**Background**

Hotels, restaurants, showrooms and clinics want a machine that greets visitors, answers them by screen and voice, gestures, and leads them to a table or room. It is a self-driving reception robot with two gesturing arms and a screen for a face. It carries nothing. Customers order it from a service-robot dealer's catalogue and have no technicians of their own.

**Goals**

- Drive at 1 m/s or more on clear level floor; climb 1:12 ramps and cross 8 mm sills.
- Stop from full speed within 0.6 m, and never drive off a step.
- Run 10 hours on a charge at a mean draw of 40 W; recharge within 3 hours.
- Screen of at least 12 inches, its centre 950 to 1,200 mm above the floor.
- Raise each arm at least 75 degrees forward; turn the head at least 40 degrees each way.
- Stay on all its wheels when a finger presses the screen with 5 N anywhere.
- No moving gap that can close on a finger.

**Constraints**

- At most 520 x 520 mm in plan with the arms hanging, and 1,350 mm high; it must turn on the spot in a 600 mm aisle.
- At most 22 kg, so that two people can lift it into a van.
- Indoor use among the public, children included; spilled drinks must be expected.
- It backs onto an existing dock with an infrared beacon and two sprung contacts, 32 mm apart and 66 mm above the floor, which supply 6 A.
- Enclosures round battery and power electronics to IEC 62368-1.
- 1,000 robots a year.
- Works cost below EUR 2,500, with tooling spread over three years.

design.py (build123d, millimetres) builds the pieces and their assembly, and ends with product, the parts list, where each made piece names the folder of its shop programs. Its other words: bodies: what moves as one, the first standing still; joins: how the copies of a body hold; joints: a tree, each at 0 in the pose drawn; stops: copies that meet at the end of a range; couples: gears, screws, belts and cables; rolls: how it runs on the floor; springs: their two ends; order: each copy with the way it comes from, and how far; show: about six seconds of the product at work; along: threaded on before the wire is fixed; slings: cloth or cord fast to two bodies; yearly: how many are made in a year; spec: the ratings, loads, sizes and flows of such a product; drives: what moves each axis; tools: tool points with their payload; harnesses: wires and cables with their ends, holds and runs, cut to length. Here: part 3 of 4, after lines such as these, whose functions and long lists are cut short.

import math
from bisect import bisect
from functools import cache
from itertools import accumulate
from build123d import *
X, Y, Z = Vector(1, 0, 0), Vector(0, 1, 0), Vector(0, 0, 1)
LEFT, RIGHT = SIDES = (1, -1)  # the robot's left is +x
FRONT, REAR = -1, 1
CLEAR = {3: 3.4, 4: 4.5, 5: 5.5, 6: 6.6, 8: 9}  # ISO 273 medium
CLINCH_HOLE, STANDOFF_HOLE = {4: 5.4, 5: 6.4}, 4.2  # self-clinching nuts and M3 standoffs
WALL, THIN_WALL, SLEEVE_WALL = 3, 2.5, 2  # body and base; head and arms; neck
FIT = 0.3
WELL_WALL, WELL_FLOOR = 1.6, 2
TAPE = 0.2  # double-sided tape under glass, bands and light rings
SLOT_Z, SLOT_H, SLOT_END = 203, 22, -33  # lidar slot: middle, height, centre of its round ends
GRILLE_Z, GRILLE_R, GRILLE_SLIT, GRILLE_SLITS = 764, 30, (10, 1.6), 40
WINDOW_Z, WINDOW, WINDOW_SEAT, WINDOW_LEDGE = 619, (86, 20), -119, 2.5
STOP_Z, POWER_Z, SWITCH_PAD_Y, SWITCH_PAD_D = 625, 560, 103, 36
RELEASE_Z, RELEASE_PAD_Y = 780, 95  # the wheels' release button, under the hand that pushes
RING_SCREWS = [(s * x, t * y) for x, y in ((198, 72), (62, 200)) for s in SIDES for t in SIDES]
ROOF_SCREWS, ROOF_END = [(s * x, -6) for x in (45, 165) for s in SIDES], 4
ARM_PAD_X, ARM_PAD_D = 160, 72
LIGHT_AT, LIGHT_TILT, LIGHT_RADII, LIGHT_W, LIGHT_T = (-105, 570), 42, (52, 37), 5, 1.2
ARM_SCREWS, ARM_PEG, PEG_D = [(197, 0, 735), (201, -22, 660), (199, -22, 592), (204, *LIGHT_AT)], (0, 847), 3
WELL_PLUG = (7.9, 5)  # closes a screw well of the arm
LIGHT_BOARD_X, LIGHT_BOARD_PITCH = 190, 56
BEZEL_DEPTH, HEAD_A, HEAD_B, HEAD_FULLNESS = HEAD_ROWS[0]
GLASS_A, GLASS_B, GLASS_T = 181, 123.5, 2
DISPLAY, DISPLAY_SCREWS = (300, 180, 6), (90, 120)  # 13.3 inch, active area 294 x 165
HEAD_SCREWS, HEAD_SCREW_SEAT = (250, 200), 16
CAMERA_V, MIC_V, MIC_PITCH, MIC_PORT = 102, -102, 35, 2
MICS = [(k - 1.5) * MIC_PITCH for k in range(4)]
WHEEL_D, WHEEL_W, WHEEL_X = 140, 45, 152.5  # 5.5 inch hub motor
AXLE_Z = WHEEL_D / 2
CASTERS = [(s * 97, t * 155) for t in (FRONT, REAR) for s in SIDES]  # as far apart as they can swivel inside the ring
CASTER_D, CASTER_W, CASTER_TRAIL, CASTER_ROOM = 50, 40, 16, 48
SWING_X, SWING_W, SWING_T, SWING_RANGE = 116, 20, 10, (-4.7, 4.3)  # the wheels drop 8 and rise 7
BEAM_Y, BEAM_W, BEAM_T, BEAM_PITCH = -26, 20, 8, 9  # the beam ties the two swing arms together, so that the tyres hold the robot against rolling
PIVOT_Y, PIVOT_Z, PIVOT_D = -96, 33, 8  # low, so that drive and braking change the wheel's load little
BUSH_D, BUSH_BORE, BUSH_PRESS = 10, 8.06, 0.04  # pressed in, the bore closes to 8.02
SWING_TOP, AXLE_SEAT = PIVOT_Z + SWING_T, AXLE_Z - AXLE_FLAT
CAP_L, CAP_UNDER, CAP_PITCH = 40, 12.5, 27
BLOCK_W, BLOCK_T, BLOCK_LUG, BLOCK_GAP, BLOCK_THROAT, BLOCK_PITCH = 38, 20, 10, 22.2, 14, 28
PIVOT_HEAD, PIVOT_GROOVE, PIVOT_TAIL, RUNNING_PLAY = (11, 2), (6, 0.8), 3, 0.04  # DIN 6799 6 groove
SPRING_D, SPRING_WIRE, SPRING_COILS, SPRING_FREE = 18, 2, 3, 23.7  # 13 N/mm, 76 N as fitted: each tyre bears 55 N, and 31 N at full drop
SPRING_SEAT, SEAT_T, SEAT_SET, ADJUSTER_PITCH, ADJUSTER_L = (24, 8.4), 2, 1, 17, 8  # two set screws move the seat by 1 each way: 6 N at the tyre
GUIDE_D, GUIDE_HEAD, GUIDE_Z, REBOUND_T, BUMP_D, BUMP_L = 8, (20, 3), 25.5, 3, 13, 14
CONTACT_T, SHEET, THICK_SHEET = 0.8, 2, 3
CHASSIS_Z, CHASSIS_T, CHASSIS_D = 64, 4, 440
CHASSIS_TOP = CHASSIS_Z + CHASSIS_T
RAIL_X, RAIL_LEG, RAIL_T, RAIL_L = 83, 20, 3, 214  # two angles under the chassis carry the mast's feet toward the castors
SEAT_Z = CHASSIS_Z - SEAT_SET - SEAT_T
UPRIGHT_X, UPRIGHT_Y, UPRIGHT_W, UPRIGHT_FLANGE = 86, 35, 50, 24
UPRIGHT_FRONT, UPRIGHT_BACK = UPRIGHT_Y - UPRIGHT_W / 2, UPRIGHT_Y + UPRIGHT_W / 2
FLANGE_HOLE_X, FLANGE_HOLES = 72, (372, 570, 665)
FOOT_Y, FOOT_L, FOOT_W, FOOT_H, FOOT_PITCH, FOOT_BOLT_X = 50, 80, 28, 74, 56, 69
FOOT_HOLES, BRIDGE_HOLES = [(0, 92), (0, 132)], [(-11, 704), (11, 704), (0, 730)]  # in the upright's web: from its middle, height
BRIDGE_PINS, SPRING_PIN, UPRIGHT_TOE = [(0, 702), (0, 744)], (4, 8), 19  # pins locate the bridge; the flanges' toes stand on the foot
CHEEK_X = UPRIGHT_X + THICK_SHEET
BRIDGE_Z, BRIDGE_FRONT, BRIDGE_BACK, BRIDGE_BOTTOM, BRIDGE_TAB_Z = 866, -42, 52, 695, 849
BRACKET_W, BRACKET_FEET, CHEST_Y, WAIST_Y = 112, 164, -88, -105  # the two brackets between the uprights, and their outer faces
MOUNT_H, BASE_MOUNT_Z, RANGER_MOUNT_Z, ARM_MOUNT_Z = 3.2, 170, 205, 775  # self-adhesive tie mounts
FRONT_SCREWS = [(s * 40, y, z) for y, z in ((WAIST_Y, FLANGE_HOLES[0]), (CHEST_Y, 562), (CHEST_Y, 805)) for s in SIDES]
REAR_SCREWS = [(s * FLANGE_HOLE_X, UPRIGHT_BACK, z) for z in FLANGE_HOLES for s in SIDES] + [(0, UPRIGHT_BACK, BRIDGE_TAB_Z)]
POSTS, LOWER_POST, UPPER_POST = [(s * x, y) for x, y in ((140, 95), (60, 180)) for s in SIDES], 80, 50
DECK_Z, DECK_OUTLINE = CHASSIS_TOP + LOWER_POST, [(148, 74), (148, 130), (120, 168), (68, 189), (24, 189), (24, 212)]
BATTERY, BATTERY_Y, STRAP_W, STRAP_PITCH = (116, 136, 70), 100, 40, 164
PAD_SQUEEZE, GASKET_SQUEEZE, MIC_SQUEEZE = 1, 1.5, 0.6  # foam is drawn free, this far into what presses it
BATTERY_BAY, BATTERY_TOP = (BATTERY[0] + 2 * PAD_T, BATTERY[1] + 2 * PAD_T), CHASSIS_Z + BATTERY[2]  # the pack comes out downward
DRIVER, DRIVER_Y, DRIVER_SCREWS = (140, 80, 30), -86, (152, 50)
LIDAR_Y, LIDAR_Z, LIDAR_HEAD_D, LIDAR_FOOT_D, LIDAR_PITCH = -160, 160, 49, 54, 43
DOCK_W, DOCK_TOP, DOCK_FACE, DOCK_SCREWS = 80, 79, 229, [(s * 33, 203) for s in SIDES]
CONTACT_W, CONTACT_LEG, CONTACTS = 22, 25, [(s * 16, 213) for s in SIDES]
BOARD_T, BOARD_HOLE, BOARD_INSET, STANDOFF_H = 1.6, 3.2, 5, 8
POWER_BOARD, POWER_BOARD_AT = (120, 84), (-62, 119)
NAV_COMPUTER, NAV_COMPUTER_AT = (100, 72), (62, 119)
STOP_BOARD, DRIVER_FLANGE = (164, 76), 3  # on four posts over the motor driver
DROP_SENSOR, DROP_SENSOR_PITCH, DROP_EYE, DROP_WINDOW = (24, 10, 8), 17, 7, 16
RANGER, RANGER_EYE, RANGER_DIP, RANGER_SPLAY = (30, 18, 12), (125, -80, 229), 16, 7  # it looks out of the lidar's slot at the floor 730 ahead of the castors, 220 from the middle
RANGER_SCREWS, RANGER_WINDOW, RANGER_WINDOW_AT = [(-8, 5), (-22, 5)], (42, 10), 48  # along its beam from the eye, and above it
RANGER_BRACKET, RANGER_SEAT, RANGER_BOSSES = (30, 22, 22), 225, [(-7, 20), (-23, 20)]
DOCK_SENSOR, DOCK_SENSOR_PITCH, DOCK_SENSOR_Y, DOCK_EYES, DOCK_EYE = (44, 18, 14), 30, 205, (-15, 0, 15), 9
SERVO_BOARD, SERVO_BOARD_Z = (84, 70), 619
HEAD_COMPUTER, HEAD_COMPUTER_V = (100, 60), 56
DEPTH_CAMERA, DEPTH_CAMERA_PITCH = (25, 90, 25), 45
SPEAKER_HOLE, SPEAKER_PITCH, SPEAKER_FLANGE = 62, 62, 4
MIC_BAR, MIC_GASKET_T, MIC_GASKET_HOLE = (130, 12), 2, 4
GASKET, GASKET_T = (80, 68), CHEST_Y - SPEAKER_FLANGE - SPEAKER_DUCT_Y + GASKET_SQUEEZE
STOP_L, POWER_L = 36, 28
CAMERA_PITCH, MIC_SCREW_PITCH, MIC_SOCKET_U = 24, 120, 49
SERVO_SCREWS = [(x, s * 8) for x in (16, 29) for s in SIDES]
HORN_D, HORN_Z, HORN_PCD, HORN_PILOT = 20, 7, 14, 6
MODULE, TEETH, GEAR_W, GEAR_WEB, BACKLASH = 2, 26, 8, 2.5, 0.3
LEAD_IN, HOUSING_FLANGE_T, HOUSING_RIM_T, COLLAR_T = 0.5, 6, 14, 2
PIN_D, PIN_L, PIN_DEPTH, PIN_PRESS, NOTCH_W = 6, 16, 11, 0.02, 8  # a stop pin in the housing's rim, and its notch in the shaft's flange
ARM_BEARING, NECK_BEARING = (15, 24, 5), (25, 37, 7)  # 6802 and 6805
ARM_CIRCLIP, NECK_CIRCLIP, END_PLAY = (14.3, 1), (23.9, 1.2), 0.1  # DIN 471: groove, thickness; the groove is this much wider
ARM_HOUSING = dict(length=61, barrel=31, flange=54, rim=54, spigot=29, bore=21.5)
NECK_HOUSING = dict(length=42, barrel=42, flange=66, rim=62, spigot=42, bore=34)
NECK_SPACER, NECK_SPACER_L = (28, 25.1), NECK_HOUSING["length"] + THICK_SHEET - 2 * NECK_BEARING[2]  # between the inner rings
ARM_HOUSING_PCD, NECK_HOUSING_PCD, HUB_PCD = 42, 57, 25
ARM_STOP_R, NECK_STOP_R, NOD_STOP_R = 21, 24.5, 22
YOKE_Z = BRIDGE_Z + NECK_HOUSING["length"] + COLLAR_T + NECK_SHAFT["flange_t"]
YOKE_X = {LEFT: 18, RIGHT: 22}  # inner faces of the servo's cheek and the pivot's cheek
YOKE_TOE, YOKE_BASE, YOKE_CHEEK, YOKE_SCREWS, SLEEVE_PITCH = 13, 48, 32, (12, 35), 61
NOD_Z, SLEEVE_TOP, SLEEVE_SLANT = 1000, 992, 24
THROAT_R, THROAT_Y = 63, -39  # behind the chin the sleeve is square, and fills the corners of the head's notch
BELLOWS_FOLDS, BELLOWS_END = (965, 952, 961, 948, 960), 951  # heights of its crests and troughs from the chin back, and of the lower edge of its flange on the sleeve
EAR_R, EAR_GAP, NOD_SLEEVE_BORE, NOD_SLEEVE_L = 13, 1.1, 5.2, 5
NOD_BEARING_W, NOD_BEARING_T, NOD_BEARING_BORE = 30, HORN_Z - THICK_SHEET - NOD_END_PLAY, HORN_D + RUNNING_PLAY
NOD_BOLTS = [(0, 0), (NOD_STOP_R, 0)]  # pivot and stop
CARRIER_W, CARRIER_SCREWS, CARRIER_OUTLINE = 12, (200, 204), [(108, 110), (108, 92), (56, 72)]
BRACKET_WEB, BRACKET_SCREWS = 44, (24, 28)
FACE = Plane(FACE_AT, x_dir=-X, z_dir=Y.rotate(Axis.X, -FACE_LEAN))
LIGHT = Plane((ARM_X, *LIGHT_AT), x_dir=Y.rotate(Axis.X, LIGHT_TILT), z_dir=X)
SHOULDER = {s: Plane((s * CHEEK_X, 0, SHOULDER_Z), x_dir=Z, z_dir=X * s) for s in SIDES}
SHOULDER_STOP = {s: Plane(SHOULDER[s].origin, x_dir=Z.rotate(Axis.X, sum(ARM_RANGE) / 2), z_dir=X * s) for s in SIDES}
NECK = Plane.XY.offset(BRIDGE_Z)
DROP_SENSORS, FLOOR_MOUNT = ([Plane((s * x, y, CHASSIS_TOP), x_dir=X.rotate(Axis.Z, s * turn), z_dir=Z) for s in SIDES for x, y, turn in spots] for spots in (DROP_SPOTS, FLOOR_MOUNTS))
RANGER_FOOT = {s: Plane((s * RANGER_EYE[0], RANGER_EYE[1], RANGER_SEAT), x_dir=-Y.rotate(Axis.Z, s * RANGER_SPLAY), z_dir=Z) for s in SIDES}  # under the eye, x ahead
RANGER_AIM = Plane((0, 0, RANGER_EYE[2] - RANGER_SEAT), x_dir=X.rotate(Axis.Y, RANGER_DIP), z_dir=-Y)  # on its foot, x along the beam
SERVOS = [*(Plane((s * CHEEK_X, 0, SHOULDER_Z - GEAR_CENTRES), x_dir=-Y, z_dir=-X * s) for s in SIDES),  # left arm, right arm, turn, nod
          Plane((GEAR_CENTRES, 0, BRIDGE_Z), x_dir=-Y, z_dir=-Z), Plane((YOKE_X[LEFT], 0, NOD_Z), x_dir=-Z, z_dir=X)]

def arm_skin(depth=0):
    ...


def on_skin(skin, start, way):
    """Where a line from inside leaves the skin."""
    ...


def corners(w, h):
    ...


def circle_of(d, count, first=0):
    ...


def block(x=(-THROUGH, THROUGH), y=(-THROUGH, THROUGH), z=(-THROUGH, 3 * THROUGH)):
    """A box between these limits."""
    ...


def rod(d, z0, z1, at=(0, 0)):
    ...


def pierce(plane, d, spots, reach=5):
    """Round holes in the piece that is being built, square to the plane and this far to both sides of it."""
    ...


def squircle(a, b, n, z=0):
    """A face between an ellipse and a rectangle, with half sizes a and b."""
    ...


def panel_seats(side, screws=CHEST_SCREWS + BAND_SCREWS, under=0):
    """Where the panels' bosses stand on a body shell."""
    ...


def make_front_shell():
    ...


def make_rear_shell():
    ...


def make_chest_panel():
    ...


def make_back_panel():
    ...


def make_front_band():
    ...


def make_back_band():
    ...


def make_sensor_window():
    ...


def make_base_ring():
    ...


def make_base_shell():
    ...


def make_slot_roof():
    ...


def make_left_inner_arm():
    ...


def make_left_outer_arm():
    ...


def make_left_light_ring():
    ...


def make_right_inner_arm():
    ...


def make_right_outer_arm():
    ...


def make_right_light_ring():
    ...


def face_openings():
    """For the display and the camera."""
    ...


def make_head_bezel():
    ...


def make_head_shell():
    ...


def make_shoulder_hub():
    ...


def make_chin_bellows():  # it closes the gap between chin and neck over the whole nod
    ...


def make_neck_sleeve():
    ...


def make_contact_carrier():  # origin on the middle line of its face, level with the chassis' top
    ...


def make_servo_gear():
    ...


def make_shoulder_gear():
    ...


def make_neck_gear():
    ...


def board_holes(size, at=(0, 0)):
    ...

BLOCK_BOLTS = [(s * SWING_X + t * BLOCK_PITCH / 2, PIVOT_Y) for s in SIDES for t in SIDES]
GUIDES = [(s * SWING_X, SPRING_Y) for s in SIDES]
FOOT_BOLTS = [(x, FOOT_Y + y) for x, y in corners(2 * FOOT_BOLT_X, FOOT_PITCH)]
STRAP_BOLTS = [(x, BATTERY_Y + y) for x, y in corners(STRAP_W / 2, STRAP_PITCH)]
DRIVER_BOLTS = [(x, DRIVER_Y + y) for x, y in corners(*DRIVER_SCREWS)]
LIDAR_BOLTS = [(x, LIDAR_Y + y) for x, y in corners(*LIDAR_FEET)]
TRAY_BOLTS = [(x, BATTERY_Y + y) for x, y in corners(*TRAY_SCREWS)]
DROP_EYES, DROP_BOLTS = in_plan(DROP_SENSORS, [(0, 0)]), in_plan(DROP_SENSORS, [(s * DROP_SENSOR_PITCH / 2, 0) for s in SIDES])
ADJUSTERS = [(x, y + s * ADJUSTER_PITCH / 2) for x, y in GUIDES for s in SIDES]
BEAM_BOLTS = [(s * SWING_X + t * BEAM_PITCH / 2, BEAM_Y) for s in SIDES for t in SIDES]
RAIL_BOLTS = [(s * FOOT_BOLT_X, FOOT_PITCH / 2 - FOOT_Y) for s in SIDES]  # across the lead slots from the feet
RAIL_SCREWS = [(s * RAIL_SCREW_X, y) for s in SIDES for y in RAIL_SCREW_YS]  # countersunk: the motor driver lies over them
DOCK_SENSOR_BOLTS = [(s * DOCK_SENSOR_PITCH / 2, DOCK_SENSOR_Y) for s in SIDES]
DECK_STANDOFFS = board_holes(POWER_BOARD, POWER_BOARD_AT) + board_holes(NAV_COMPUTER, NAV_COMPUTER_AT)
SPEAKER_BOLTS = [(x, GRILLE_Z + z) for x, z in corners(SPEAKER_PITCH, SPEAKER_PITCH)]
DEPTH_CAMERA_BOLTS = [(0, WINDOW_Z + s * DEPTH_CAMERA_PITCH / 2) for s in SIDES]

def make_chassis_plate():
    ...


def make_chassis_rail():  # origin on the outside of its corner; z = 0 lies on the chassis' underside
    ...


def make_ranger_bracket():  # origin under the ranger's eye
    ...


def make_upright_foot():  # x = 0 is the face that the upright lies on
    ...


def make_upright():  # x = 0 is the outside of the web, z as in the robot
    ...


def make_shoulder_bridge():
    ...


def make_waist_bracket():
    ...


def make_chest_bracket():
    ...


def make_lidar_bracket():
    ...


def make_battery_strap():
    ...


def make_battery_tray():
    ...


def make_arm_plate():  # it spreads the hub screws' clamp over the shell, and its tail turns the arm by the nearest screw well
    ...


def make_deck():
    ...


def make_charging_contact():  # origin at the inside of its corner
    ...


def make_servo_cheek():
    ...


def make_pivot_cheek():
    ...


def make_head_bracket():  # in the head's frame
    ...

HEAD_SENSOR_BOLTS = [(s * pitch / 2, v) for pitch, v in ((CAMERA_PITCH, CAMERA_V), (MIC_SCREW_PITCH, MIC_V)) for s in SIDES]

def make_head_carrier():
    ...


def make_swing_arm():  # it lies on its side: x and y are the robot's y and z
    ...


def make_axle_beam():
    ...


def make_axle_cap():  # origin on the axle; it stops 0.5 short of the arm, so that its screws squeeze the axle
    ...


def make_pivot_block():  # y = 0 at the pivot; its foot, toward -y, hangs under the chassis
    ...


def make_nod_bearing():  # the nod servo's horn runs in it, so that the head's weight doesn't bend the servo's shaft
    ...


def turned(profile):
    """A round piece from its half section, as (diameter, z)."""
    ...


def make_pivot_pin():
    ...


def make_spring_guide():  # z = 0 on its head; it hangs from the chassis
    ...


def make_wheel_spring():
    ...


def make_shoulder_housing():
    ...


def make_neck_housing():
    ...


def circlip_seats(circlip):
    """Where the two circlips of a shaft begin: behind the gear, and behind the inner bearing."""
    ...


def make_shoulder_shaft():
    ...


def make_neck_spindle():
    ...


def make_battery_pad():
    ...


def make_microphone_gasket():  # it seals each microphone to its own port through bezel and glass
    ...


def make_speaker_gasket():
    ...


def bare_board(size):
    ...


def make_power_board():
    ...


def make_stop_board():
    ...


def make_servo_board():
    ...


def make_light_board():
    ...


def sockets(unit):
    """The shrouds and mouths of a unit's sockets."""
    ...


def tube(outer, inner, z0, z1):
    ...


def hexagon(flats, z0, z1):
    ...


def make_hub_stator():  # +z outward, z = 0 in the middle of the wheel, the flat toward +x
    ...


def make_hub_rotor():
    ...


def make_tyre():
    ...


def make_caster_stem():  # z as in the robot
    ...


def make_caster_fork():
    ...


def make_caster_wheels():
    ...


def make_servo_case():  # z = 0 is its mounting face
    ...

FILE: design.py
def make_servo_horn():  # with the output shaft
    with BuildPart() as horn:
        add([rod(HORN_PILOT, -8, HORN_Z + 2), rod(HORN_D, THICK_SHEET + 0.2, HORN_Z)])
        pierce(Plane.XY.offset(HORN_Z), 3, circle_of(HORN_PCD, 4, 45))
    return horn.part


def make_battery():
    with BuildPart() as pack:
        Box(*BATTERY, align=(Align.CENTER, Align.CENTER, Align.MIN))
        fillet(pack.edges().filter_by(Axis.Z), 8)
    return pack.part


def make_motor_driver():
    with BuildPart() as driver:
        Box(*DRIVER, align=(Align.CENTER, Align.CENTER, Align.MIN))
        Box(DRIVER_SCREWS[0] + 12, DRIVER_SCREWS[1] + 14, DRIVER_FLANGE, align=(Align.CENTER, Align.CENTER, Align.MIN))
        with Locations((0, -15, DRIVER[2])), GridLocations(8, 0, 16, 1):
            Box(5, 52, 12, mode=Mode.SUBTRACT)
        pierce(Plane.XY, CLEAR[4], corners(*DRIVER_SCREWS))
        sockets("Motor driver")
    return driver.part


def make_drop_sensor():  # z = 0 on the chassis; its eye looks down through it
    with BuildPart() as sensor:
        Box(*DROP_SENSOR, align=(Align.CENTER, Align.CENTER, Align.MIN))
        add(rod(DROP_EYE, -CHASSIS_T, 1))
        pierce(Plane.XY, 3, [(s * DROP_SENSOR_PITCH / 2, 0) for s in SIDES])
        sockets("Drop sensor")
    return sensor.part


def make_floor_ranger():  # origin at its eye, which looks along x
    with BuildPart() as ranger:
        Box(*RANGER, align=(Align.MAX, Align.CENTER, Align.CENTER))
        pierce(Plane.YZ, DROP_EYE, [(0, 0)], 1)
        sockets("Floor ranger")
        pierce(Plane.XY.offset(-RANGER[2] / 2), 3, RANGER_SCREWS)
    return ranger.part


def make_dock_sensor():  # z = 0 under the deck; a beacon receiver at each side, the ranger between them
    with BuildPart() as sensor:
        Box(*DOCK_SENSOR, align=(Align.CENTER, Align.CENTER, Align.MAX))
        pierce(Plane.XZ.offset(-DOCK_SENSOR[1] / 2), DOCK_EYE - 3, [(x, -DOCK_SENSOR[2] / 2) for x in DOCK_EYES], 1)
        sockets("Dock sensor")
        pierce(Plane.XY, 3, [(s * DOCK_SENSOR_PITCH / 2, 0) for s in SIDES])
    return sensor.part


def make_lidar():
    floor = SLOT_Z - SLOT_H / 2 - LIDAR_Z
    with BuildPart() as lidar:
        with BuildSketch():
            RectangleRounded(56, 56, 6)
        extrude(amount=floor - WALL - 1)
        add(turned([(0, 10), (LIDAR_FOOT_D, 10), (LIDAR_FOOT_D, floor + 1), (LIDAR_HEAD_D, floor + 3), (LIDAR_HEAD_D, floor + SLOT_H - 2), (LIDAR_HEAD_D - 2, floor + SLOT_H - 1), (0, floor + SLOT_H - 1)]))
        pierce(Plane.XY, 3, corners(LIDAR_PITCH, LIDAR_PITCH), 6)
        sockets("Lidar")
    return lidar.part


def computer(unit, size, sink):
    """A single-board computer with its finned heat sink."""
    with BuildPart() as board:
        add(bare_board(size))
        with Locations((0, 4, BOARD_T)):
            Box(*sink, align=(Align.CENTER, Align.CENTER, Align.MIN))
            with Locations((0, 0, 3)), GridLocations(4, 0, sink[0] // 4 - 1, 1):
                Box(2.4, sink[1], sink[2], align=(Align.CENTER, Align.CENTER, Align.MIN), mode=Mode.SUBTRACT)
        sockets(unit)
    return board.part


def make_navigation_computer():
    return computer("Navigation computer", NAV_COMPUTER, (56, 44, 14))


def make_head_computer():
    return computer("Head computer", HEAD_COMPUTER, (52, 28, 9))


def make_face_glass():
    with BuildPart() as glass:
        extrude(squircle(GLASS_A, GLASS_B, HEAD_FULLNESS), GLASS_T + TAPE, dir=Z)
        with BuildSketch(Plane.XY.offset(GLASS_T)):  # it comes with a die-cut frame of tape
            add(face_openings())
        extrude(amount=TAPE, mode=Mode.SUBTRACT)
        pierce(Plane.XY, MIC_PORT, [(u, MIC_V) for u in MICS])
    return glass.part


def make_display():
    back = CARRIER_W - GLASS_T
    with BuildPart() as display:
        with BuildSketch():
            RectangleRounded(*DISPLAY[:2], 1)
        extrude(amount=DISPLAY[2])
        add([rod(8, 1, back, at) for at in corners(*DISPLAY_SCREWS)])
        pierce(Plane.XY.offset(back), 3, corners(*DISPLAY_SCREWS))
        sockets("Display")
    return display.part


def make_face_camera():  # z = 0 on the carrier, looking to -z
    with BuildPart() as camera:
        add([block((-16, 16), (-7, 7), (-7, 0)), rod(8, GLASS_T + 0.5 - CARRIER_W, -1)])
        pierce(Plane.XY, 3, [(s * CAMERA_PITCH / 2, 0) for s in SIDES])
        sockets("Face camera")
    return camera.part


def make_microphone_array():
    front = GLASS_T + THIN_WALL + MIC_GASKET_T - MIC_SQUEEZE - CARRIER_W
    with BuildPart() as bar:
        Box(*MIC_BAR, -front, align=(Align.CENTER, Align.CENTER, Align.MAX))
        pierce(Plane.XY.offset(front), MIC_PORT, [(u, 0) for u in MICS], 1)
        pierce(Plane.XY, 3, [(s * MIC_SCREW_PITCH / 2, 0) for s in SIDES])
        sockets("Microphone array")
    return bar.part


def make_depth_camera():
    with BuildPart() as camera:
        with BuildSketch():
            RectangleRounded(*DEPTH_CAMERA[:2], 6)
        extrude(amount=DEPTH_CAMERA[2])
        pierce(Plane.XY.offset(DEPTH_CAMERA[2]), 9, [(0, y) for y in (-28, -8, 14, 28)], 1)
        pierce(Plane.XY, 3, [(0, s * DEPTH_CAMERA_PITCH / 2) for s in SIDES])
        sockets("Depth camera")
    return camera.part


def make_speaker():
    with BuildPart() as speaker:
        with BuildSketch():
            RectangleRounded(SPEAKER_PITCH + 9, SPEAKER_PITCH + 9, 4.5)
            Circle(GASKET[0] / 2)
        extrude(amount=SPEAKER_FLANGE)
        add(turned([(0, 0), (SPEAKER_HOLE - 1, 0), (40, -14), (40, -26), (0, -26)]))
        add(turned([(0, SPEAKER_FLANGE), (SPEAKER_HOLE - 2, SPEAKER_FLANGE), (20, -8), (0, -4)]), mode=Mode.SUBTRACT)
        pierce(Plane.XY, 3, corners(SPEAKER_PITCH, SPEAKER_PITCH))
        sockets("Speaker")
    return speaker.part


def make_antenna():
    with BuildPart() as antenna:
        Box(12, 46, 1, align=(Align.CENTER, Align.CENTER, Align.MIN))
    return antenna.part


def make_stop_button():
    with BuildPart() as button:
        add(turned([(0, -STOP_L), (20, -STOP_L), (20, -14), (22, -14), (22, 0), (29, 0), (29, 7), (20, 8), (20, 13), (39, 13), (40, 15), (40, 20), (34, 24), (18, 26), (0, 26)]))
        sockets("Stop button")
    return button.part


def make_release_button():
    with BuildPart() as button:
        add(turned([(0, -STOP_L), (20, -STOP_L), (20, -14), (22, -14), (22, 0), (26, 0), (25, 3), (19, 3), (19, 2), (18, 2), (18, 4), (0, 4)]))
        sockets("Release button")
    return button.part


def make_power_button():
    with BuildPart() as button:
        add(turned([(0, -POWER_L), (17, -POWER_L), (17, -14), (19, -14), (19, 0), (22, 0), (21, 2), (15, 2), (15, 1), (14, 1), (14, 2), (0, 2)]))
        sockets("Power button")
    return button.part


# ---------------------------------------------------------------- Standard parts

HEADS = {"ISO7380": {3: (5.7, 1.65), 4: (7.6, 2.2), 5: (9.5, 2.75)}, "ISO4762": {5: (8.5, 5), 6: (10, 6)}, "TAPPING": {2.9: (5.5, 2.4)}}


def make_screw(standard, d, length):
    head, height = HEADS[standard][d]
    crown = {"ISO7380": [(head, 0.15 * height), (0.9 * head, 0.42 * height), (0.7 * head, 0.72 * height), (0.45 * head, height)],
             "ISO4762": [(head, 0.9 * height), (0.9 * head, height)], "TAPPING": [(head, 0.58 * height), (0.66 * head, height)]}[standard]
    tip = [(0.2 * d, -length), (d, 0.8 * d - length)] if standard == "TAPPING" else [(0.76 * d, -length), (d, 0.12 * d - length)]
    with BuildPart() as screw:
        add(turned([(0, -length), *tip, (d, 0), (head, 0), *crown, (0, height)]))
        if standard == "TAPPING":
            with Locations((0, 0, height)), PolarLocations(0, 2, angular_range=180):
                Box(d, 0.7, height, mode=Mode.SUBTRACT)
        else:
            add(hexagon((0.62 if standard == "ISO7380" else 0.8) * d, 0.45 * height, height), mode=Mode.SUBTRACT)
    return screw.part


def make_countersunk_screw(d, length):
    with BuildPart() as screw:
        add(turned([(0, -length), (0.8 * d, -length), (d, 0.1 * d - length), (d, -0.62 * d), (2.24 * d, 0), (0, 0)]))
        add(hexagon(0.62 * d, -0.44 * d, 0), mode=Mode.SUBTRACT)
    return screw.part


def make_set_screw(d, length):
    with BuildPart() as screw:
        add(turned([(0, -length), (0.76 * d, -length), (d, 0.12 * d - length), (d, 0), (0, 0)]))
        add(hexagon(d / 2, -0.78 * d, 0), mode=Mode.SUBTRACT)
    return screw.part


def make_nut(d, flats, height):
    with BuildPart() as nut:
        add(hexagon(flats, 0, height))
        pierce(Plane.XY, d, [(0, 0)], height)
    return nut.part


def make_lock_nut(d, flats, body, height):
    with BuildPart() as nut:
        add([make_nut(d, flats, body), turned([(d, body), (0.94 * flats, body), (0.8 * flats, height), (d, height)])])
    return nut.part


def make_dowel(d, length):
    return turned([(0, 0), (d - 2 * LEAD_IN, 0), (d, LEAD_IN), (d, length - LEAD_IN), (d - 2 * LEAD_IN, length), (0, length)])


def make_spring_pin(d, length):
    with BuildPart() as pin:
        add(make_dowel(d, length))
        add([rod(0.6 * d, 0, length), block(x=(-FIT / 2, FIT / 2), y=(0, d))], mode=Mode.SUBTRACT)
    return pin.part


def make_clinch_nut(d, body):
    return turned([(d, -0.9), (CLINCH_HOLE[d], -0.9), (CLINCH_HOLE[d], 0), (body, 0), (body, 2), (d, 2)])


def make_post(length):  # M4, male and female
    with BuildPart() as post:
        add([hexagon(8, 0, length), rod(4, -8, 1)])
        pierce(Plane.XY.offset(length), 4, [(0, 0)], 10)
    return post.part


def make_circlip(groove, t, outer, gap):
    with BuildPart() as clip:
        add(tube(outer, groove, 0, t))
        add(block(x=(-gap / 2, gap / 2), y=(0, outer)), mode=Mode.SUBTRACT)
    return clip.part


def make_inner_ring(bore, outside, width):
    return tube(bore + 0.32 * (outside - bore), bore, 0, width)


def make_outer_ring(bore, outside, width):  # with balls and seals
    return tube(outside, bore + 0.32 * (outside - bore) + 0.1, 0, width)


def make_bush(length):  # z = 0 under its flange
    return turned([(BUSH_BORE, 1 - length), (BUSH_D + BUSH_PRESS, 1 - length), (BUSH_D + BUSH_PRESS, 0), (15, 0), (15, 1), (BUSH_BORE, 1)])


def make_well_plug():
    d, length = WELL_PLUG
    return turned([(0, -length), (d - 1, -length), (d, 1 - length), (d, 0), (0, 0)])


def make_tie_mount():  # the bundle runs along y
    with BuildPart() as mount:
        Box(12.5, 12.5, 1, align=(Align.CENTER, Align.CENTER, Align.MIN))
        Box(4, 8, MOUNT_H, align=(Align.CENTER, Align.CENTER, Align.MIN))
        add(block(y=(-1.6, 1.6), z=(1, MOUNT_H - 0.9)), mode=Mode.SUBTRACT)
    return mount.part


# ---------------------------------------------------------------- Places

def on(plane, spots=((0, 0),), z=0.0, flip=False):
    """Places at these spots of a plane, z above it; flipped ones point against its normal."""
    return [plane.location * Pos(x, y, z) * Rot(180 * flip, 0, 0) for x, y in spots]


def facing(point, way):
    return Plane(point, z_dir=way).location


def level(z, x=0.0, y=0.0):
    return Plane.XY.offset(z).shift_origin((x, y, z))


def in_head(v, w, u=0.0):
    return Plane(FACE.from_local_coords((u, v, w)), x_dir=FACE.x_dir, z_dir=FACE.z_dir)


CHASSIS, WEB, YOKE = level(CHASSIS_TOP), Plane.XZ.offset(-CHEST_Y), level(YOKE_Z)
WHEEL = {s: Plane((s * WHEEL_X, 0, AXLE_Z), x_dir=-Z, z_dir=X * s) for s in SIDES}
PIVOT = {s: Plane((s * SWING_X, PIVOT_Y, PIVOT_Z), x_dir=Y, z_dir=-X * s) for s in SIDES}
LIGHT_BOARD = {s: Plane((s * LIGHT_BOARD_X, *LIGHT_AT), x_dir=LIGHT.x_dir, z_dir=X * s) for s in SIDES}
NOD_PIVOT = Plane((-YOKE_X[RIGHT] - THICK_SHEET, 0, NOD_Z), x_dir=Z, z_dir=-X)
UNIT = {"Motor driver": level(CHASSIS_TOP, y=DRIVER_Y), "Lidar": level(LIDAR_Z, y=LIDAR_Y), "Power board": level(DECK_Z + STANDOFF_H, *POWER_BOARD_AT),
        "Navigation computer": level(DECK_Z + STANDOFF_H, *NAV_COMPUTER_AT), "Servo board": Plane((0, CHEST_Y + STANDOFF_H, SERVO_BOARD_Z), x_dir=-X, z_dir=Y),
        "Stop board": level(CHASSIS_TOP + DRIVER_FLANGE + UPPER_POST, y=DRIVER_Y), "Dock sensor": level(DECK_Z, y=DOCK_SENSOR_Y),
        "Depth camera": WEB.shift_origin((0, CHEST_Y, WINDOW_Z)), "Speaker": WEB.shift_origin((0, CHEST_Y, GRILLE_Z)),
        "Display": in_head(0, GLASS_T), "Head computer": in_head(HEAD_COMPUTER_V, CARRIER_W + STANDOFF_H),
        "Face camera": in_head(CAMERA_V, CARRIER_W), "Microphone array": in_head(MIC_V, CARRIER_W)}
BUTTON = {name: Plane((0, SWITCH_PAD_Y, z), x_dir=X, z_dir=Y) for name, z in (("stop", STOP_Z), ("power", POWER_Z))}
RELEASE = Plane((0, RELEASE_PAD_Y, RELEASE_Z), x_dir=X, z_dir=Y)
RANGERS = {s: Plane(RANGER_FOOT[s].location * RANGER_AIM.location) for s in SIDES}
RANGER_MOUNT = {s: Plane((s * UPRIGHT_X, UPRIGHT_Y, RANGER_MOUNT_Z), x_dir=Y, z_dir=X * s) for s in SIDES}
ANTENNA = {s: in_head(0, GLASS_T + THIN_WALL, s * (DISPLAY[0] / 2 + 14)) for s in SIDES}
BASE_MOUNT = {s: Plane((s * UPRIGHT_X, UPRIGHT_Y, BASE_MOUNT_Z), x_dir=Z, z_dir=X * s) for s in SIDES}
BATTERY_PADS = [Location((0, BATTERY_Y, BATTERY_TOP - PAD_SQUEEZE)),
                *(Plane(Vector(0, BATTERY_Y, CHASSIS_Z + STRAP_W / 2) + way * s * size / 2, x_dir=Z, z_dir=way * s).location for way, size in zip((X, Y), BATTERY) for s in SIDES)]
ARM_PLATE = {s: SHOULDER[s].offset(ARM_PAD_X + THIN_WALL - CHEEK_X) for s in SIDES}
ARM_MOUNT = {s: Plane((s * (ARM_PAD_X + THIN_WALL + SHEET), 0, ARM_MOUNT_Z), x_dir=Y, z_dir=X * s) for s in SIDES}
ARM_BEARINGS = [place for s in SIDES for z in (-THICK_SHEET, ARM_HOUSING["length"] - ARM_BEARING[2]) for place in on(SHOULDER[s], z=z)]
NECK_BEARINGS = [place for z in (-THICK_SHEET, NECK_HOUSING["length"] - NECK_BEARING[2]) for place in on(NECK, z=z)]
CLINCH_M4 = [facing((s * FLANGE_HOLE_X, UPRIGHT_Y + t * (UPRIGHT_W / 2 - SHEET), z), -Y * t) for s in SIDES for z in FLANGE_HOLES for t in SIDES]
CLINCH_M4 += [facing((0, UPRIGHT_BACK - THICK_SHEET, BRIDGE_TAB_Z), -Y), *on(FACE, corners(*BRACKET_SCREWS), CARRIER_W, True)]
CLINCH_M5 = [facing((s * (UPRIGHT_X - SHEET), UPRIGHT_Y + y, z), -X * s) for s in SIDES for y, z in FOOT_HOLES + BRIDGE_HOLES]
STANDOFFS = (on(level(DECK_Z), DECK_STANDOFFS) + on(UNIT["Servo board"], board_holes(SERVO_BOARD), -STANDOFF_H)
             + on(UNIT["Head computer"], board_holes(HEAD_COMPUTER), -STANDOFF_H))

# Machine screws that have no lock nut are bought with a locking patch, which their standard names leave out
SCREW_KINDS = {"Screw M3x6": ("ISO7380", 3, 6), "Screw M3x8": ("ISO7380", 3, 8), "Screw M3x12": ("ISO7380", 3, 12), "Screw M4x8": ("ISO7380", 4, 8),
               "Screw M4x12": ("ISO7380", 4, 12), "Screw M5x10": ("ISO7380", 5, 10), "Screw M5x16": ("ISO7380", 5, 16), "Screw M5x30": ("ISO4762", 5, 30),
               "Screw M4x16": ("ISO7380", 4, 16), "Screw M6x16": ("ISO4762", 6, 16), "Screw M6x20": ("ISO4762", 6, 20), "Tapping screw": ("TAPPING", 2.9, 9.5)}
SCREWS = {  # what they hold: kind, places
    "feet": ("Screw M6x20", on(CHASSIS, FOOT_BOLTS, THICK_SHEET)),
    "rails": ("Screw M6x16", on(CHASSIS, RAIL_BOLTS)),
    "beam": ("Screw M4x16", on(level(PIVOT_Z - BEAM_T), BEAM_BOLTS, flip=True)),
    **{("ranger", s): ("Screw M3x6", on(RANGERS[s], RANGER_SCREWS, -RANGER[2] / 2 - SHEET, True)) for s in SIDES},
    "ranger brackets": ("Tapping screw", [place for s in SIDES for place in on(RANGER_FOOT[s], RANGER_BOSSES, SHEET)]),
    "uprights": ("Screw M5x10", [facing((s * CHEEK_X, UPRIGHT_Y + y, z), X * s) for s in SIDES for y, z in FOOT_HOLES]),
    **{("cap", s): ("Screw M5x30", on(level(AXLE_Z + CAP_UNDER, s * SWING_X), [(0, t * CAP_PITCH / 2) for t in SIDES])) for s in SIDES},
    "pivot blocks": ("Screw M5x16", on(CHASSIS, BLOCK_BOLTS)),
    "spring guides": ("Screw M4x12", on(CHASSIS, GUIDES)),
    "Stop board": ("Screw M4x8", on(UNIT["Stop board"], corners(*DRIVER_SCREWS), BOARD_T)),
    "drop sensors": ("Screw M3x8", on(level(CHASSIS_Z), DROP_BOLTS, flip=True)),
    "dock sensor": ("Screw M3x6", on(level(DECK_Z + SHEET), DOCK_SENSOR_BOLTS)),
    "strap": ("Screw M4x8", on(CHASSIS, STRAP_BOLTS, SHEET)),
    "tray": ("Screw M4x8", on(level(CHASSIS_Z - THICK_SHEET), TRAY_BOLTS, flip=True)),
    "lidar": ("Screw M3x6", on(UNIT["Lidar"], corners(LIDAR_PITCH, LIDAR_PITCH), -SHEET, True)),
    "lidar bracket": ("Screw M4x8", on(CHASSIS, LIDAR_BOLTS, SHEET)),
    "contact carrier": ("Screw M4x8", on(CHASSIS, DOCK_SCREWS, WALL)),
    "contacts": ("Tapping screw", on(level(DOCK_TOP + CONTACT_T), CONTACTS)),
    **{name: ("Screw M3x6", on(UNIT[name], board_holes(size), BOARD_T))
       for name, size in (("Power board", POWER_BOARD), ("Navigation computer", NAV_COMPUTER), ("Servo board", SERVO_BOARD), ("Head computer", HEAD_COMPUTER))},
    "ring": ("Screw M4x8", on(level(CHASSIS_Z - WELL_FLOOR), RING_SCREWS, flip=True)),
    "base shell": ("Screw M4x8", on(level(SLOT_Z), POSTS)),
    "roof": ("Tapping screw", on(level(SLOT_Z + THIN_WALL), ROOF_SCREWS)),
    **{("housing", s): ("Screw M4x8", on(SHOULDER_STOP[s], circle_of(ARM_HOUSING_PCD, 3, 60), -THICK_SHEET, True)) for s in SIDES},
    "neck housing": ("Screw M4x8", on(NECK, circle_of(NECK_HOUSING_PCD, 4, 45), -THICK_SHEET, True)),
    **{("servo", k): ("Screw M3x8", on(plane, SERVO_SCREWS, THICK_SHEET)) for k, plane in enumerate(SERVOS[:3], 1)},
    ("servo", 4): ("Screw M3x12", on(SERVOS[3], SERVO_SCREWS, THICK_SHEET + NOD_BEARING_T)),
    **{("horn", k): ("Screw M3x6", on(plane, circle_of(HORN_PCD, 4, 45), HORN_Z + (GEAR_WEB if k < 4 else THICK_SHEET))) for k, plane in enumerate(SERVOS, 1)},
    "bridge": ("Screw M5x10", [facing((s * CHEEK_X, UPRIGHT_Y + y, z), X * s) for s in SIDES for y, z in BRIDGE_HOLES]),
    "brackets": ("Screw M4x8", [facing((s * FLANGE_HOLE_X, UPRIGHT_FRONT - SHEET, z), -Y) for s in SIDES for z in FLANGE_HOLES]),
    "chest sensors": ("Screw M3x6", on(WEB, SPEAKER_BOLTS + DEPTH_CAMERA_BOLTS, -SHEET, True)),
    **{("hub", s): ("Screw M4x12", on(ARM_PLATE[s], circle_of(HUB_PCD, 4, 45), SHEET)) for s in SIDES},
    **{("light board", s): ("Tapping screw", on(LIGHT_BOARD[s], [(t * LIGHT_BOARD_PITCH / 2, 0) for t in SIDES], flip=True)) for s in SIDES},
    **{("arm", s): ("Tapping screw", [facing((s * (x - WELL_FLOOR), y, z), -X * s) for x, y, z in ARM_SCREWS]) for s in SIDES},
    "sleeve": ("Tapping screw", on(YOKE, [(0, s * SLEEVE_PITCH / 2) for s in SIDES], THICK_SHEET)),
    "nod pivot": ("Screw M5x16", on(NOD_PIVOT, NOD_BOLTS, -THICK_SHEET, True)),
    "yoke": ("Screw M3x12", on(YOKE, corners(*YOKE_SCREWS), 2 * THICK_SHEET)),
    "display": ("Screw M3x6", on(FACE, corners(*DISPLAY_SCREWS), CARRIER_W + SHEET)),
    "head sensors": ("Screw M3x6", on(FACE, HEAD_SENSOR_BOLTS, CARRIER_W + SHEET)),
    "bezel": ("Tapping screw", on(FACE, corners(*CARRIER_SCREWS), CARRIER_W + SHEET)),
    "head bracket": ("Screw M4x8", on(FACE, corners(*BRACKET_SCREWS), CARRIER_W + SHEET + THICK_SHEET)),
    "head shell": ("Tapping screw", on(FACE, corners(*HEAD_SCREWS), HEAD_SCREW_SEAT + WELL_FLOOR)),
    **{("panels", side): ("Tapping screw", [facing(seat, -Y * side) for seat in panel_seats(side, under=WELL_FLOOR)]) for side in (FRONT, REAR)},
    "front shell": ("Tapping screw", [facing(Vector(seat) + Y * SHEET, Y) for seat in FRONT_SCREWS]),
    "rear shell": ("Screw M4x8", [facing(Vector(seat) + Y * WELL_FLOOR, Y) for seat in REAR_SCREWS]),
}


def copies(piece, places):
    return [place * piece for place in places]


def well_mouths():
    """Where the arms' screw wells open, half a millimetre under the skin."""
    mouths = [on_skin(arm_skin(), seat, -X) for seat in ARM_SCREWS]
    return [facing((s * (x + LEAD_IN), y, z), -X * s) for s in SIDES for x, y, z in mouths]


def screws_of(kind):
    return copies(make_screw(*SCREW_KINDS[kind]), [place for its, places in SCREWS.values() if its == kind for place in places])


def named(piece, first, last):
    return [f"{piece}-{k}" for k in range(first, last + 1)]


def screw_names(*uses):
    count, names = dict.fromkeys(SCREW_KINDS, 0), []
    for use, (kind, places) in SCREWS.items():
        if use in uses:
            names += named(kind, count[kind] + 1, count[kind] + len(places))
        count[kind] += len(places)
    return names


if __name__ == "__main__":
    assembly = Compound(children=[
        Location((0, 0, CHASSIS_Z)) * make_chassis_plate(),  # Chassis plate-1
        *copies(make_chassis_rail(), [Plane((s * RAIL_X, 0, CHASSIS_Z), x_dir=-X * s, z_dir=-Z).location for s in SIDES]),  # Chassis rail
        Location() * make_base_ring(),  # Base ring-1
        Location() * make_base_shell(),  # Base shell-1
        Location() * make_slot_roof(),  # Slot roof-1
        Location() * make_front_shell(),  # Front shell-1
        Location() * make_rear_shell(),  # Rear shell-1
        Location() * make_chest_panel(),  # Chest panel-1
        Location() * make_back_panel(),  # Back panel-1
        Location() * make_front_band(),  # Front band-1
        Location() * make_back_band(),  # Back band-1
        Location((0, WINDOW_SEAT, WINDOW_Z), (90, 0, 0)) * make_sensor_window(),  # Sensor window-1
        *copies(make_caster_stem(), on(Plane.XY, CASTERS)),  # Caster stem
        *copies(make_caster_fork(), on(Plane.XY, CASTERS)),  # Caster fork
        *copies(make_caster_wheels(), [facing((x, y + CASTER_TRAIL, CASTER_D / 2), X) for x, y in CASTERS]),  # Caster wheels
        *copies(make_hub_stator(), [WHEEL[s].location for s in SIDES]),  # Hub motor stator
        *copies(make_hub_rotor(), [WHEEL[s].location for s in SIDES]),  # Hub motor rotor
        *copies(make_tyre(), [WHEEL[s].location for s in SIDES]),  # Tyre
        *copies(make_swing_arm(), [Plane.YZ.offset(s * SWING_X - SWING_W / 2).location for s in SIDES]),  # Swing arm
        Location((0, BEAM_Y, PIVOT_Z - BEAM_T)) * make_axle_beam(),  # Axle beam-1
        *copies(make_axle_cap(), [Location((s * SWING_X, 0, AXLE_Z), (180, 0, 0)) for s in SIDES]),  # Axle cap
        *copies(make_pivot_block(), [Location((s * SWING_X, PIVOT_Y - BLOCK_T / 2, PIVOT_Z), (-90, 0, 0)) for s in SIDES]),  # Pivot block
        *copies(make_pivot_pin(), [PIVOT[s].offset(-BLOCK_W / 2).location for s in SIDES]),  # Pivot pin
        *copies(make_bush(10), [facing(PIVOT[s].origin + X * t * SWING_W / 2, X * t) for s in SIDES for t in SIDES]),  # Pivot bush
        *copies(make_circlip(PIVOT_GROOVE[0], 0.7, 12, 5.3), [PIVOT[s].offset(BLOCK_W / 2 + 0.15).location for s in SIDES]),  # E-clip
        *copies(make_spring_guide(), on(level(GUIDE_Z), GUIDES)),  # Spring guide
        *copies(make_wheel_spring(), on(level(SWING_TOP), GUIDES)),  # Wheel spring
        *copies(tube(*SPRING_SEAT, 0, SEAT_T), on(level(SEAT_Z), GUIDES)),  # Spring seat
        *copies(make_set_screw(4, ADJUSTER_L), on(level(SEAT_Z + SEAT_T + ADJUSTER_L), ADJUSTERS)),  # Preload screw
        *copies(tube(BUMP_D, GUIDE_D - FIT, -BUMP_L, 0), on(level(SEAT_Z), GUIDES)),  # Bump stop
        *copies(tube(SPRING_D, GUIDE_D - FIT, 0, REBOUND_T), on(level(GUIDE_Z), GUIDES)),  # Rebound stop
        Location((0, BATTERY_Y, CHASSIS_Z - THICK_SHEET)) * make_battery_tray(),  # Battery tray-1
        Location((0, BATTERY_Y, CHASSIS_Z)) * make_battery(),  # Battery-1
        *copies(make_battery_pad(), BATTERY_PADS),  # Battery pad
        Location((0, BATTERY_Y, CHASSIS_TOP)) * make_battery_strap(),  # Battery strap-1
        UNIT["Motor driver"].location * make_motor_driver(),  # Motor driver-1
        UNIT["Stop board"].location * make_stop_board(),  # Stop board-1

        *copies(make_drop_sensor(), [plane.location for plane in DROP_SENSORS]),  # Drop sensor
        *copies(make_ranger_bracket(), [RANGER_FOOT[s].location for s in SIDES]),  # Ranger bracket
        *copies(make_floor_ranger(), [RANGERS[s].location for s in SIDES]),  # Floor ranger
        UNIT["Dock sensor"].location * make_dock_sensor(),  # Dock sensor-1
        Location((0, LIDAR_Y, CHASSIS_TOP)) * make_lidar_bracket(),  # Lidar bracket-1
        UNIT["Lidar"].location * make_lidar(),  # Lidar-1
        Location((0, DOCK_FACE, CHASSIS_TOP)) * make_contact_carrier(),  # Contact carrier-1
        *copies(make_charging_contact(), [Location((x, DOCK_FACE, DOCK_TOP)) for x, _ in CONTACTS]),  # Charging contact
        *copies(make_post(LOWER_POST), on(CHASSIS, POSTS)),  # Lower post
        *copies(make_post(UPPER_POST), on(level(DECK_Z + SHEET), POSTS) + on(CHASSIS, DRIVER_BOLTS, DRIVER_FLANGE)),  # Upper post
        Location((0, 0, DECK_Z)) * make_deck(),  # Electronics deck-1
        UNIT["Power board"].location * make_power_board(),  # Power board-1
        UNIT["Navigation computer"].location * make_navigation_computer(),  # Navigation computer-1
        *copies(make_upright_foot(), [Location((s * UPRIGHT_X, FOOT_Y, CHASSIS_TOP), (0, 0, 90 - 90 * s)) for s in SIDES]),  # Upright foot
        *copies(make_upright(), [Location((s * UPRIGHT_X, UPRIGHT_Y, 0), (0, 0, 90 - 90 * s)) for s in SIDES]),  # Upright
        Location() * make_waist_bracket(),  # Waist bracket-1
        Location() * make_chest_bracket(),  # Chest bracket-1
        UNIT["Servo board"].location * make_servo_board(),  # Servo board-1
        UNIT["Depth camera"].location * make_depth_camera(),  # Depth camera-1
        UNIT["Speaker"].location * make_speaker(),  # Speaker-1
        UNIT["Speaker"].offset(SPEAKER_FLANGE).location * make_speaker_gasket(),  # Speaker gasket-1
        BUTTON["stop"].location * make_stop_button(),  # Stop button-1
        BUTTON["stop"].offset(-WALL - 5).location * make_nut(22, 27, 5),  # Stop button nut-1
        BUTTON["power"].location * make_power_button(),  # Power button-1
        BUTTON["power"].offset(-WALL - 4).location * make_nut(19, 23, 4),  # Power button nut-1
        RELEASE.location * make_release_button(),  # Release button-1
        RELEASE.offset(-WALL - 5).location * make_nut(22, 27, 5),  # Release button nut-1
        Location() * make_shoulder_bridge(),  # Shoulder bridge-1
        *copies(make_spring_pin(*SPRING_PIN), [facing((s * (CHEEK_X + 1), UPRIGHT_Y + y, z), -X * s) for s in SIDES for y, z in BRIDGE_PINS]),  # Spring pin
        *copies(make_servo_case(), [plane.location for plane in SERVOS]),  # Servo case
        *copies(make_servo_horn(), [plane.location for plane in SERVOS]),  # Servo horn
        *copies(make_servo_gear(), [plane.offset(HORN_Z).location for plane in SERVOS[:3]]),  # Servo gear
        *copies(make_shoulder_housing(), [SHOULDER_STOP[s].location for s in SIDES]),  # Shoulder housing
        *copies(make_outer_ring(*ARM_BEARING), ARM_BEARINGS),  # Shoulder bearing outer
        *copies(make_inner_ring(*ARM_BEARING), ARM_BEARINGS),  # Shoulder bearing inner
        *copies(make_shoulder_shaft(), [SHOULDER[s].location for s in SIDES]),  # Shoulder shaft
        *copies(make_shoulder_gear(), [place for s in SIDES for place in on(SHOULDER[s], z=-HORN_Z, flip=True)]),  # Shoulder gear
        *copies(make_circlip(*ARM_CIRCLIP, 17.8, 2), [SHOULDER[s].offset(z).location for s in SIDES for z in circlip_seats(ARM_CIRCLIP)]),  # Shoulder circlip
        *copies(make_shoulder_hub(), [SHOULDER[s].offset(ARM_PAD_X - WALL - CHEEK_X).location for s in SIDES]),  # Shoulder hub
        *copies(make_arm_plate(), [ARM_PLATE[s].location for s in SIDES]),  # Arm plate
        Location() * make_left_inner_arm(),  # Left inner arm-1
        Location() * make_left_outer_arm(),  # Left outer arm-1
        Location() * make_left_light_ring(),  # Left light ring-1
        Location() * make_right_inner_arm(),  # Right inner arm-1
        Location() * make_right_outer_arm(),  # Right outer arm-1
        Location() * make_right_light_ring(),  # Right light ring-1
        *copies(make_light_board(), [LIGHT_BOARD[s].location for s in SIDES]),  # Light board
        *copies(make_well_plug(), well_mouths()),  # Well plug
        NECK.location * make_neck_housing(),  # Neck housing-1
        *copies(make_outer_ring(*NECK_BEARING), NECK_BEARINGS),  # Neck bearing outer
        *copies(make_inner_ring(*NECK_BEARING), NECK_BEARINGS),  # Neck bearing inner
        NECK.offset(NECK_BEARING[2] - THICK_SHEET).location * tube(*NECK_SPACER, 0, NECK_SPACER_L),  # Neck spacer-1
        NECK.location * make_neck_spindle(),  # Neck spindle-1
        *copies(make_neck_gear(), on(NECK, z=-HORN_Z, flip=True)),  # Neck gear
        *copies(make_circlip(*NECK_CIRCLIP, 28.7, 3), [NECK.offset(z).location for z in circlip_seats(NECK_CIRCLIP)]),  # Neck circlip
        *copies(make_dowel(PIN_D, PIN_L), [place for s in SIDES for place in on(SHOULDER_STOP[s], [(ARM_STOP_R, 0)], ARM_HOUSING["length"] - PIN_DEPTH)]
                + on(NECK, [(NECK_STOP_R, 0)], NECK_HOUSING["length"] - PIN_DEPTH)),  # Stop pin
        YOKE.location * make_pivot_cheek(),  # Pivot cheek-1
        YOKE.location * make_servo_cheek(),  # Servo cheek-1
        YOKE.location * make_neck_sleeve(),  # Neck sleeve-1
        Pos(0, THROAT_Y, BELLOWS_END) * make_chin_bellows(),  # Chin bellows-1
        *copies(tube(PIVOT_D - RUNNING_PLAY, NOD_SLEEVE_BORE, 0, NOD_SLEEVE_L), on(NOD_PIVOT, NOD_BOLTS)),  # Nod sleeve
        *copies(make_bush(4), on(NOD_PIVOT, z=EAR_GAP, flip=True)),  # Nod bush
        SERVOS[3].offset(THICK_SHEET).location * make_nod_bearing(),  # Nod bearing-1
        FACE.location * make_head_bracket(),  # Head bracket-1
        FACE.offset(CARRIER_W).location * make_head_carrier(),  # Head carrier-1
        FACE.location * make_head_bezel(),  # Head bezel-1
        FACE.location * make_head_shell(),  # Head shell-1
        FACE.location * make_face_glass(),  # Face glass-1
        UNIT["Display"].location * make_display(),  # Display-1
        UNIT["Head computer"].location * make_head_computer(),  # Head computer-1
        UNIT["Face camera"].location * make_face_camera(),  # Face camera-1
        UNIT["Microphone array"].location * make_microphone_array(),  # Microphone array-1
        in_head(MIC_V, GLASS_T + THIN_WALL).location * make_microphone_gasket(),  # Microphone gasket-1
        *copies(make_antenna(), [ANTENNA[s].location for s in SIDES]),  # Antenna
        *copies(make_tie_mount(), [plane.location for plane in (*ARM_MOUNT.values(), *BASE_MOUNT.values(), *RANGER_MOUNT.values(), *FLOOR_MOUNT)]),  # Tie mount
        *copies(make_clinch_nut(4, 7.9), CLINCH_M4),  # Clinch nut M4
        *copies(make_clinch_nut(5, 8.7), CLINCH_M5),  # Clinch nut M5
        *copies(tube(STANDOFF_HOLE, 3, 0, STANDOFF_H), STANDOFFS),  # Standoff
        *copies(make_lock_nut(8, 13, 6.8, 9.2), on(CHASSIS, CASTERS)),  # Nut M8
        *copies(make_lock_nut(6, 10, 5.2, 7), on(level(CHASSIS_Z - RAIL_T), FOOT_BOLTS + RAIL_BOLTS, flip=True)),  # Nut M6
        *copies(make_lock_nut(5, 8, 4.7, 6.2), on(NOD_PIVOT, NOD_BOLTS, NOD_SLEEVE_L)),  # Nut M5
        *copies(make_lock_nut(4, 7, 3.2, 5), on(level(CHASSIS_Z - RAIL_T), RAIL_SCREWS, flip=True)),  # Nut M4
        *copies(make_countersunk_screw(4, 16), on(CHASSIS, RAIL_SCREWS)),  # Countersunk screw
        *screws_of("Screw M3x6"),  # Screw M3x6
        *screws_of("Screw M3x8"),  # Screw M3x8
        *screws_of("Screw M3x12"),  # Screw M3x12
        *screws_of("Screw M4x8"),  # Screw M4x8
        *screws_of("Screw M4x12"),  # Screw M4x12
        *screws_of("Screw M4x16"),  # Screw M4x16
        *screws_of("Screw M5x10"),  # Screw M5x10
        *screws_of("Screw M5x16"),  # Screw M5x16
        *screws_of("Screw M5x30"),  # Screw M5x30
        *screws_of("Screw M6x16"),  # Screw M6x16
        *screws_of("Screw M6x20"),  # Screw M6x20
        *screws_of("Tapping screw"),  # Tapping screw
    ])


# ---------------------------------------------------------------- Order of assembly
# Service: with the rear shell off, the plugs and the boards on deck and chest are free; battery and wheels come out from below.
# With both body shells off, an arm draws out once its circlips are off, and the base shell slides up the uprights to free casters, lidar and driver.

HANDS = (("left", LEFT, 1), ("right", RIGHT, 2))


def put(names, way=None, travel=30):
    step = {"put": [names] if isinstance(names, str) else names}
    return step if way is None else {**step, "from": way, "travel": travel}


def each_its_way(names, places, travel):
    """One step for the copies of each direction; each comes in along its own axis."""
    ways = [tuple(round(v, 4) for v in place.z_axis.direction) for place in places]
    return [put([name for name, its in zip(names, ways) if its == way], way, travel) for way in dict.fromkeys(ways)]


def drive(*uses):
    return [step for use in uses for step in each_its_way(screw_names(use), SCREWS[use][1], SCREW_KINDS[SCREWS[use][0]][2] + 10)]


def unit(name, steps, way, travel):
    """A sub-assembly that is built on the bench, and put in."""
    return [{"group": name, "steps": steps}, put(f"@{name}", way, travel)]


def bearing(name, k):
    return [f"{name} bearing outer-{k}", f"{name} bearing inner-{k}"]


def servo(k):
    return [f"Servo case-{k}", f"Servo horn-{k}"]


def upright_steps(hand, s, k):
    return unit(f"{hand} upright", [put(f"Upright-{k}"), *each_its_way(named("Clinch nut M4", 6 * k - 5, 6 * k), CLINCH_M4[6 * k - 6:6 * k], 5),
                                    put(named("Clinch nut M5", 5 * k - 4, 5 * k), -X * s, 5)], Z, 80)


def wheel_steps(hand, s, k):
    module = [put(f"Swing arm-{k}"), put(f"Pivot bush-{2 * k - 1}", X, 12), put(f"Pivot bush-{2 * k}", -X, 12), put(f"Pivot block-{k}", Z),
              put(f"Pivot pin-{k}", X * s, 45), put(f"E-clip-{k}", -PIVOT[s].y_dir, 12),
              *unit(f"{hand} spring guide", [put(f"Spring guide-{k}"), put(f"Rebound stop-{k}", Z, 45)], -Z, 40), put(f"Bump stop-{k}", Z), put(f"Wheel spring-{k}", Z),
              put(f"Spring seat-{k}", Z), put([f"Hub motor stator-{k}", f"Hub motor rotor-{k}", f"Tyre-{k}"], Z), put(f"Axle cap-{k}", Z), *drive(("cap", s))]
    return unit(f"{hand} wheel module", module, -Z, 90)


def arm_steps(hand, s, k):
    side = hand.title()
    outer = [put(f"{side} outer arm-1"), put(f"{side} light ring-1", X * s), put(f"Light board-{k}", -X * s), *drive(("light board", s))]
    arm = [put(f"Shoulder shaft-{k}"), put(f"Shoulder hub-{k}", X * s), put(f"{side} inner arm-1", X * s), put(f"Arm plate-{k}", X * s, 40), *drive(("hub", s)),
           put(f"Tie mount-{k}", X * s), *unit(f"{hand} outer half", outer, X * s, 40), *drive(("arm", s)), put(named("Well plug", 4 * k - 3, 4 * k), -X * s, 8)]
    return [*unit(f"{hand} arm", arm, X * s, 95), put(f"Shoulder circlip-{2 * k}", -X * s, 20), put(f"Shoulder gear-{k}", -X * s, 16), put(f"Shoulder circlip-{2 * k - 1}", -X * s, 6)]


BRIDGE_STEPS = [
    put("Shoulder bridge-1"), put("Clinch nut M4-13", -Y, 5),
    *(step for hand, s, k in HANDS for step in (
        *unit(f"{hand} shoulder bearings", [put(f"Shoulder housing-{k}"), put(bearing("Shoulder", 2 * k - 1), -X * s, 8), put(bearing("Shoulder", 2 * k), X * s, 8),
                                            put(f"Stop pin-{k}", X * s, 14)], X * s, 20), *drive(("housing", s)))),
    *unit("neck bearings", [put("Neck housing-1"), put(bearing("Neck", 1), -Z, 10), put("Neck spacer-1", Z, 45), put(bearing("Neck", 2), Z, 10), put("Stop pin-3", Z, 14)], Z, 10), *drive("neck housing"),
    *(step for k, plane in enumerate(SERVOS[:3], 1) for step in (put(servo(k), -plane.z_dir, 15), *drive(("servo", k)))),
    *(step for k in (3, 1, 2) for step in (put(f"Servo gear-{k}", SERVOS[k - 1].z_dir, 8), *drive(("horn", k)))),
    put("Neck spindle-1", Z, 70), put("Neck circlip-2", -Z, 20), put("Neck gear-1", -Z, 16), put("Neck circlip-1", -Z, 6)]
CHEST_STEPS = [put("Chest bracket-1"), put(named("Standoff", 9, 12), -Y, 10), put(["Depth camera-1", "Speaker-1"], -Y), *drive("chest sensors"),
               put("Speaker gasket-1", -Y), put("Servo board-1", Y), *drive("Servo board")]
NECK_STEPS = [put("Head bracket-1"), put("Nod bush-1", X, 6),
              *unit("nod pivot", [put("Pivot cheek-1"), *drive("nod pivot"), put(named("Nod sleeve", 1, 2), -X, 15)], X, 16), put(named("Nut M5", 1, 2), -X, 10),
              {"group": "nod servo", "steps": [put("Servo cheek-1"), put(servo(4), -X, 15), put("Nod bearing-1", X, 10), *drive(("servo", 4))]},
              {"put": ["@nod servo"], "path": [-X * 2.1, Y * 60]}, *drive(("horn", 4)), put("Neck sleeve-1", -Z, 90), *drive("sleeve")]
HEAD_STEPS = [put("Head carrier-1"), put(named("Clinch nut M4", 14, 17) + named("Standoff", 13, 16), -FACE.z_dir, 10),
              put(["Face camera-1", "Microphone array-1"], -FACE.z_dir), *drive("head sensors"),
              *unit("bezel", [put("Head bezel-1"), put("Microphone gasket-1", FACE.z_dir), put(["Face glass-1", "Display-1"], -FACE.z_dir)], -FACE.z_dir, 30), *drive("bezel", "display"),
              put("Head computer-1", FACE.z_dir), *drive("Head computer"), put(named("Antenna", 1, 2), FACE.z_dir)]
ROOF_STEPS = [put("Slot roof-1"), *(step for hand, s, k in HANDS for step in unit(
    f"{hand} ranger", [put(f"Ranger bracket-{k}"), put(f"Floor ranger-{k}", RANGERS[s].z_dir), *drive(("ranger", s))], Z, 30)), *drive("ranger brackets")]
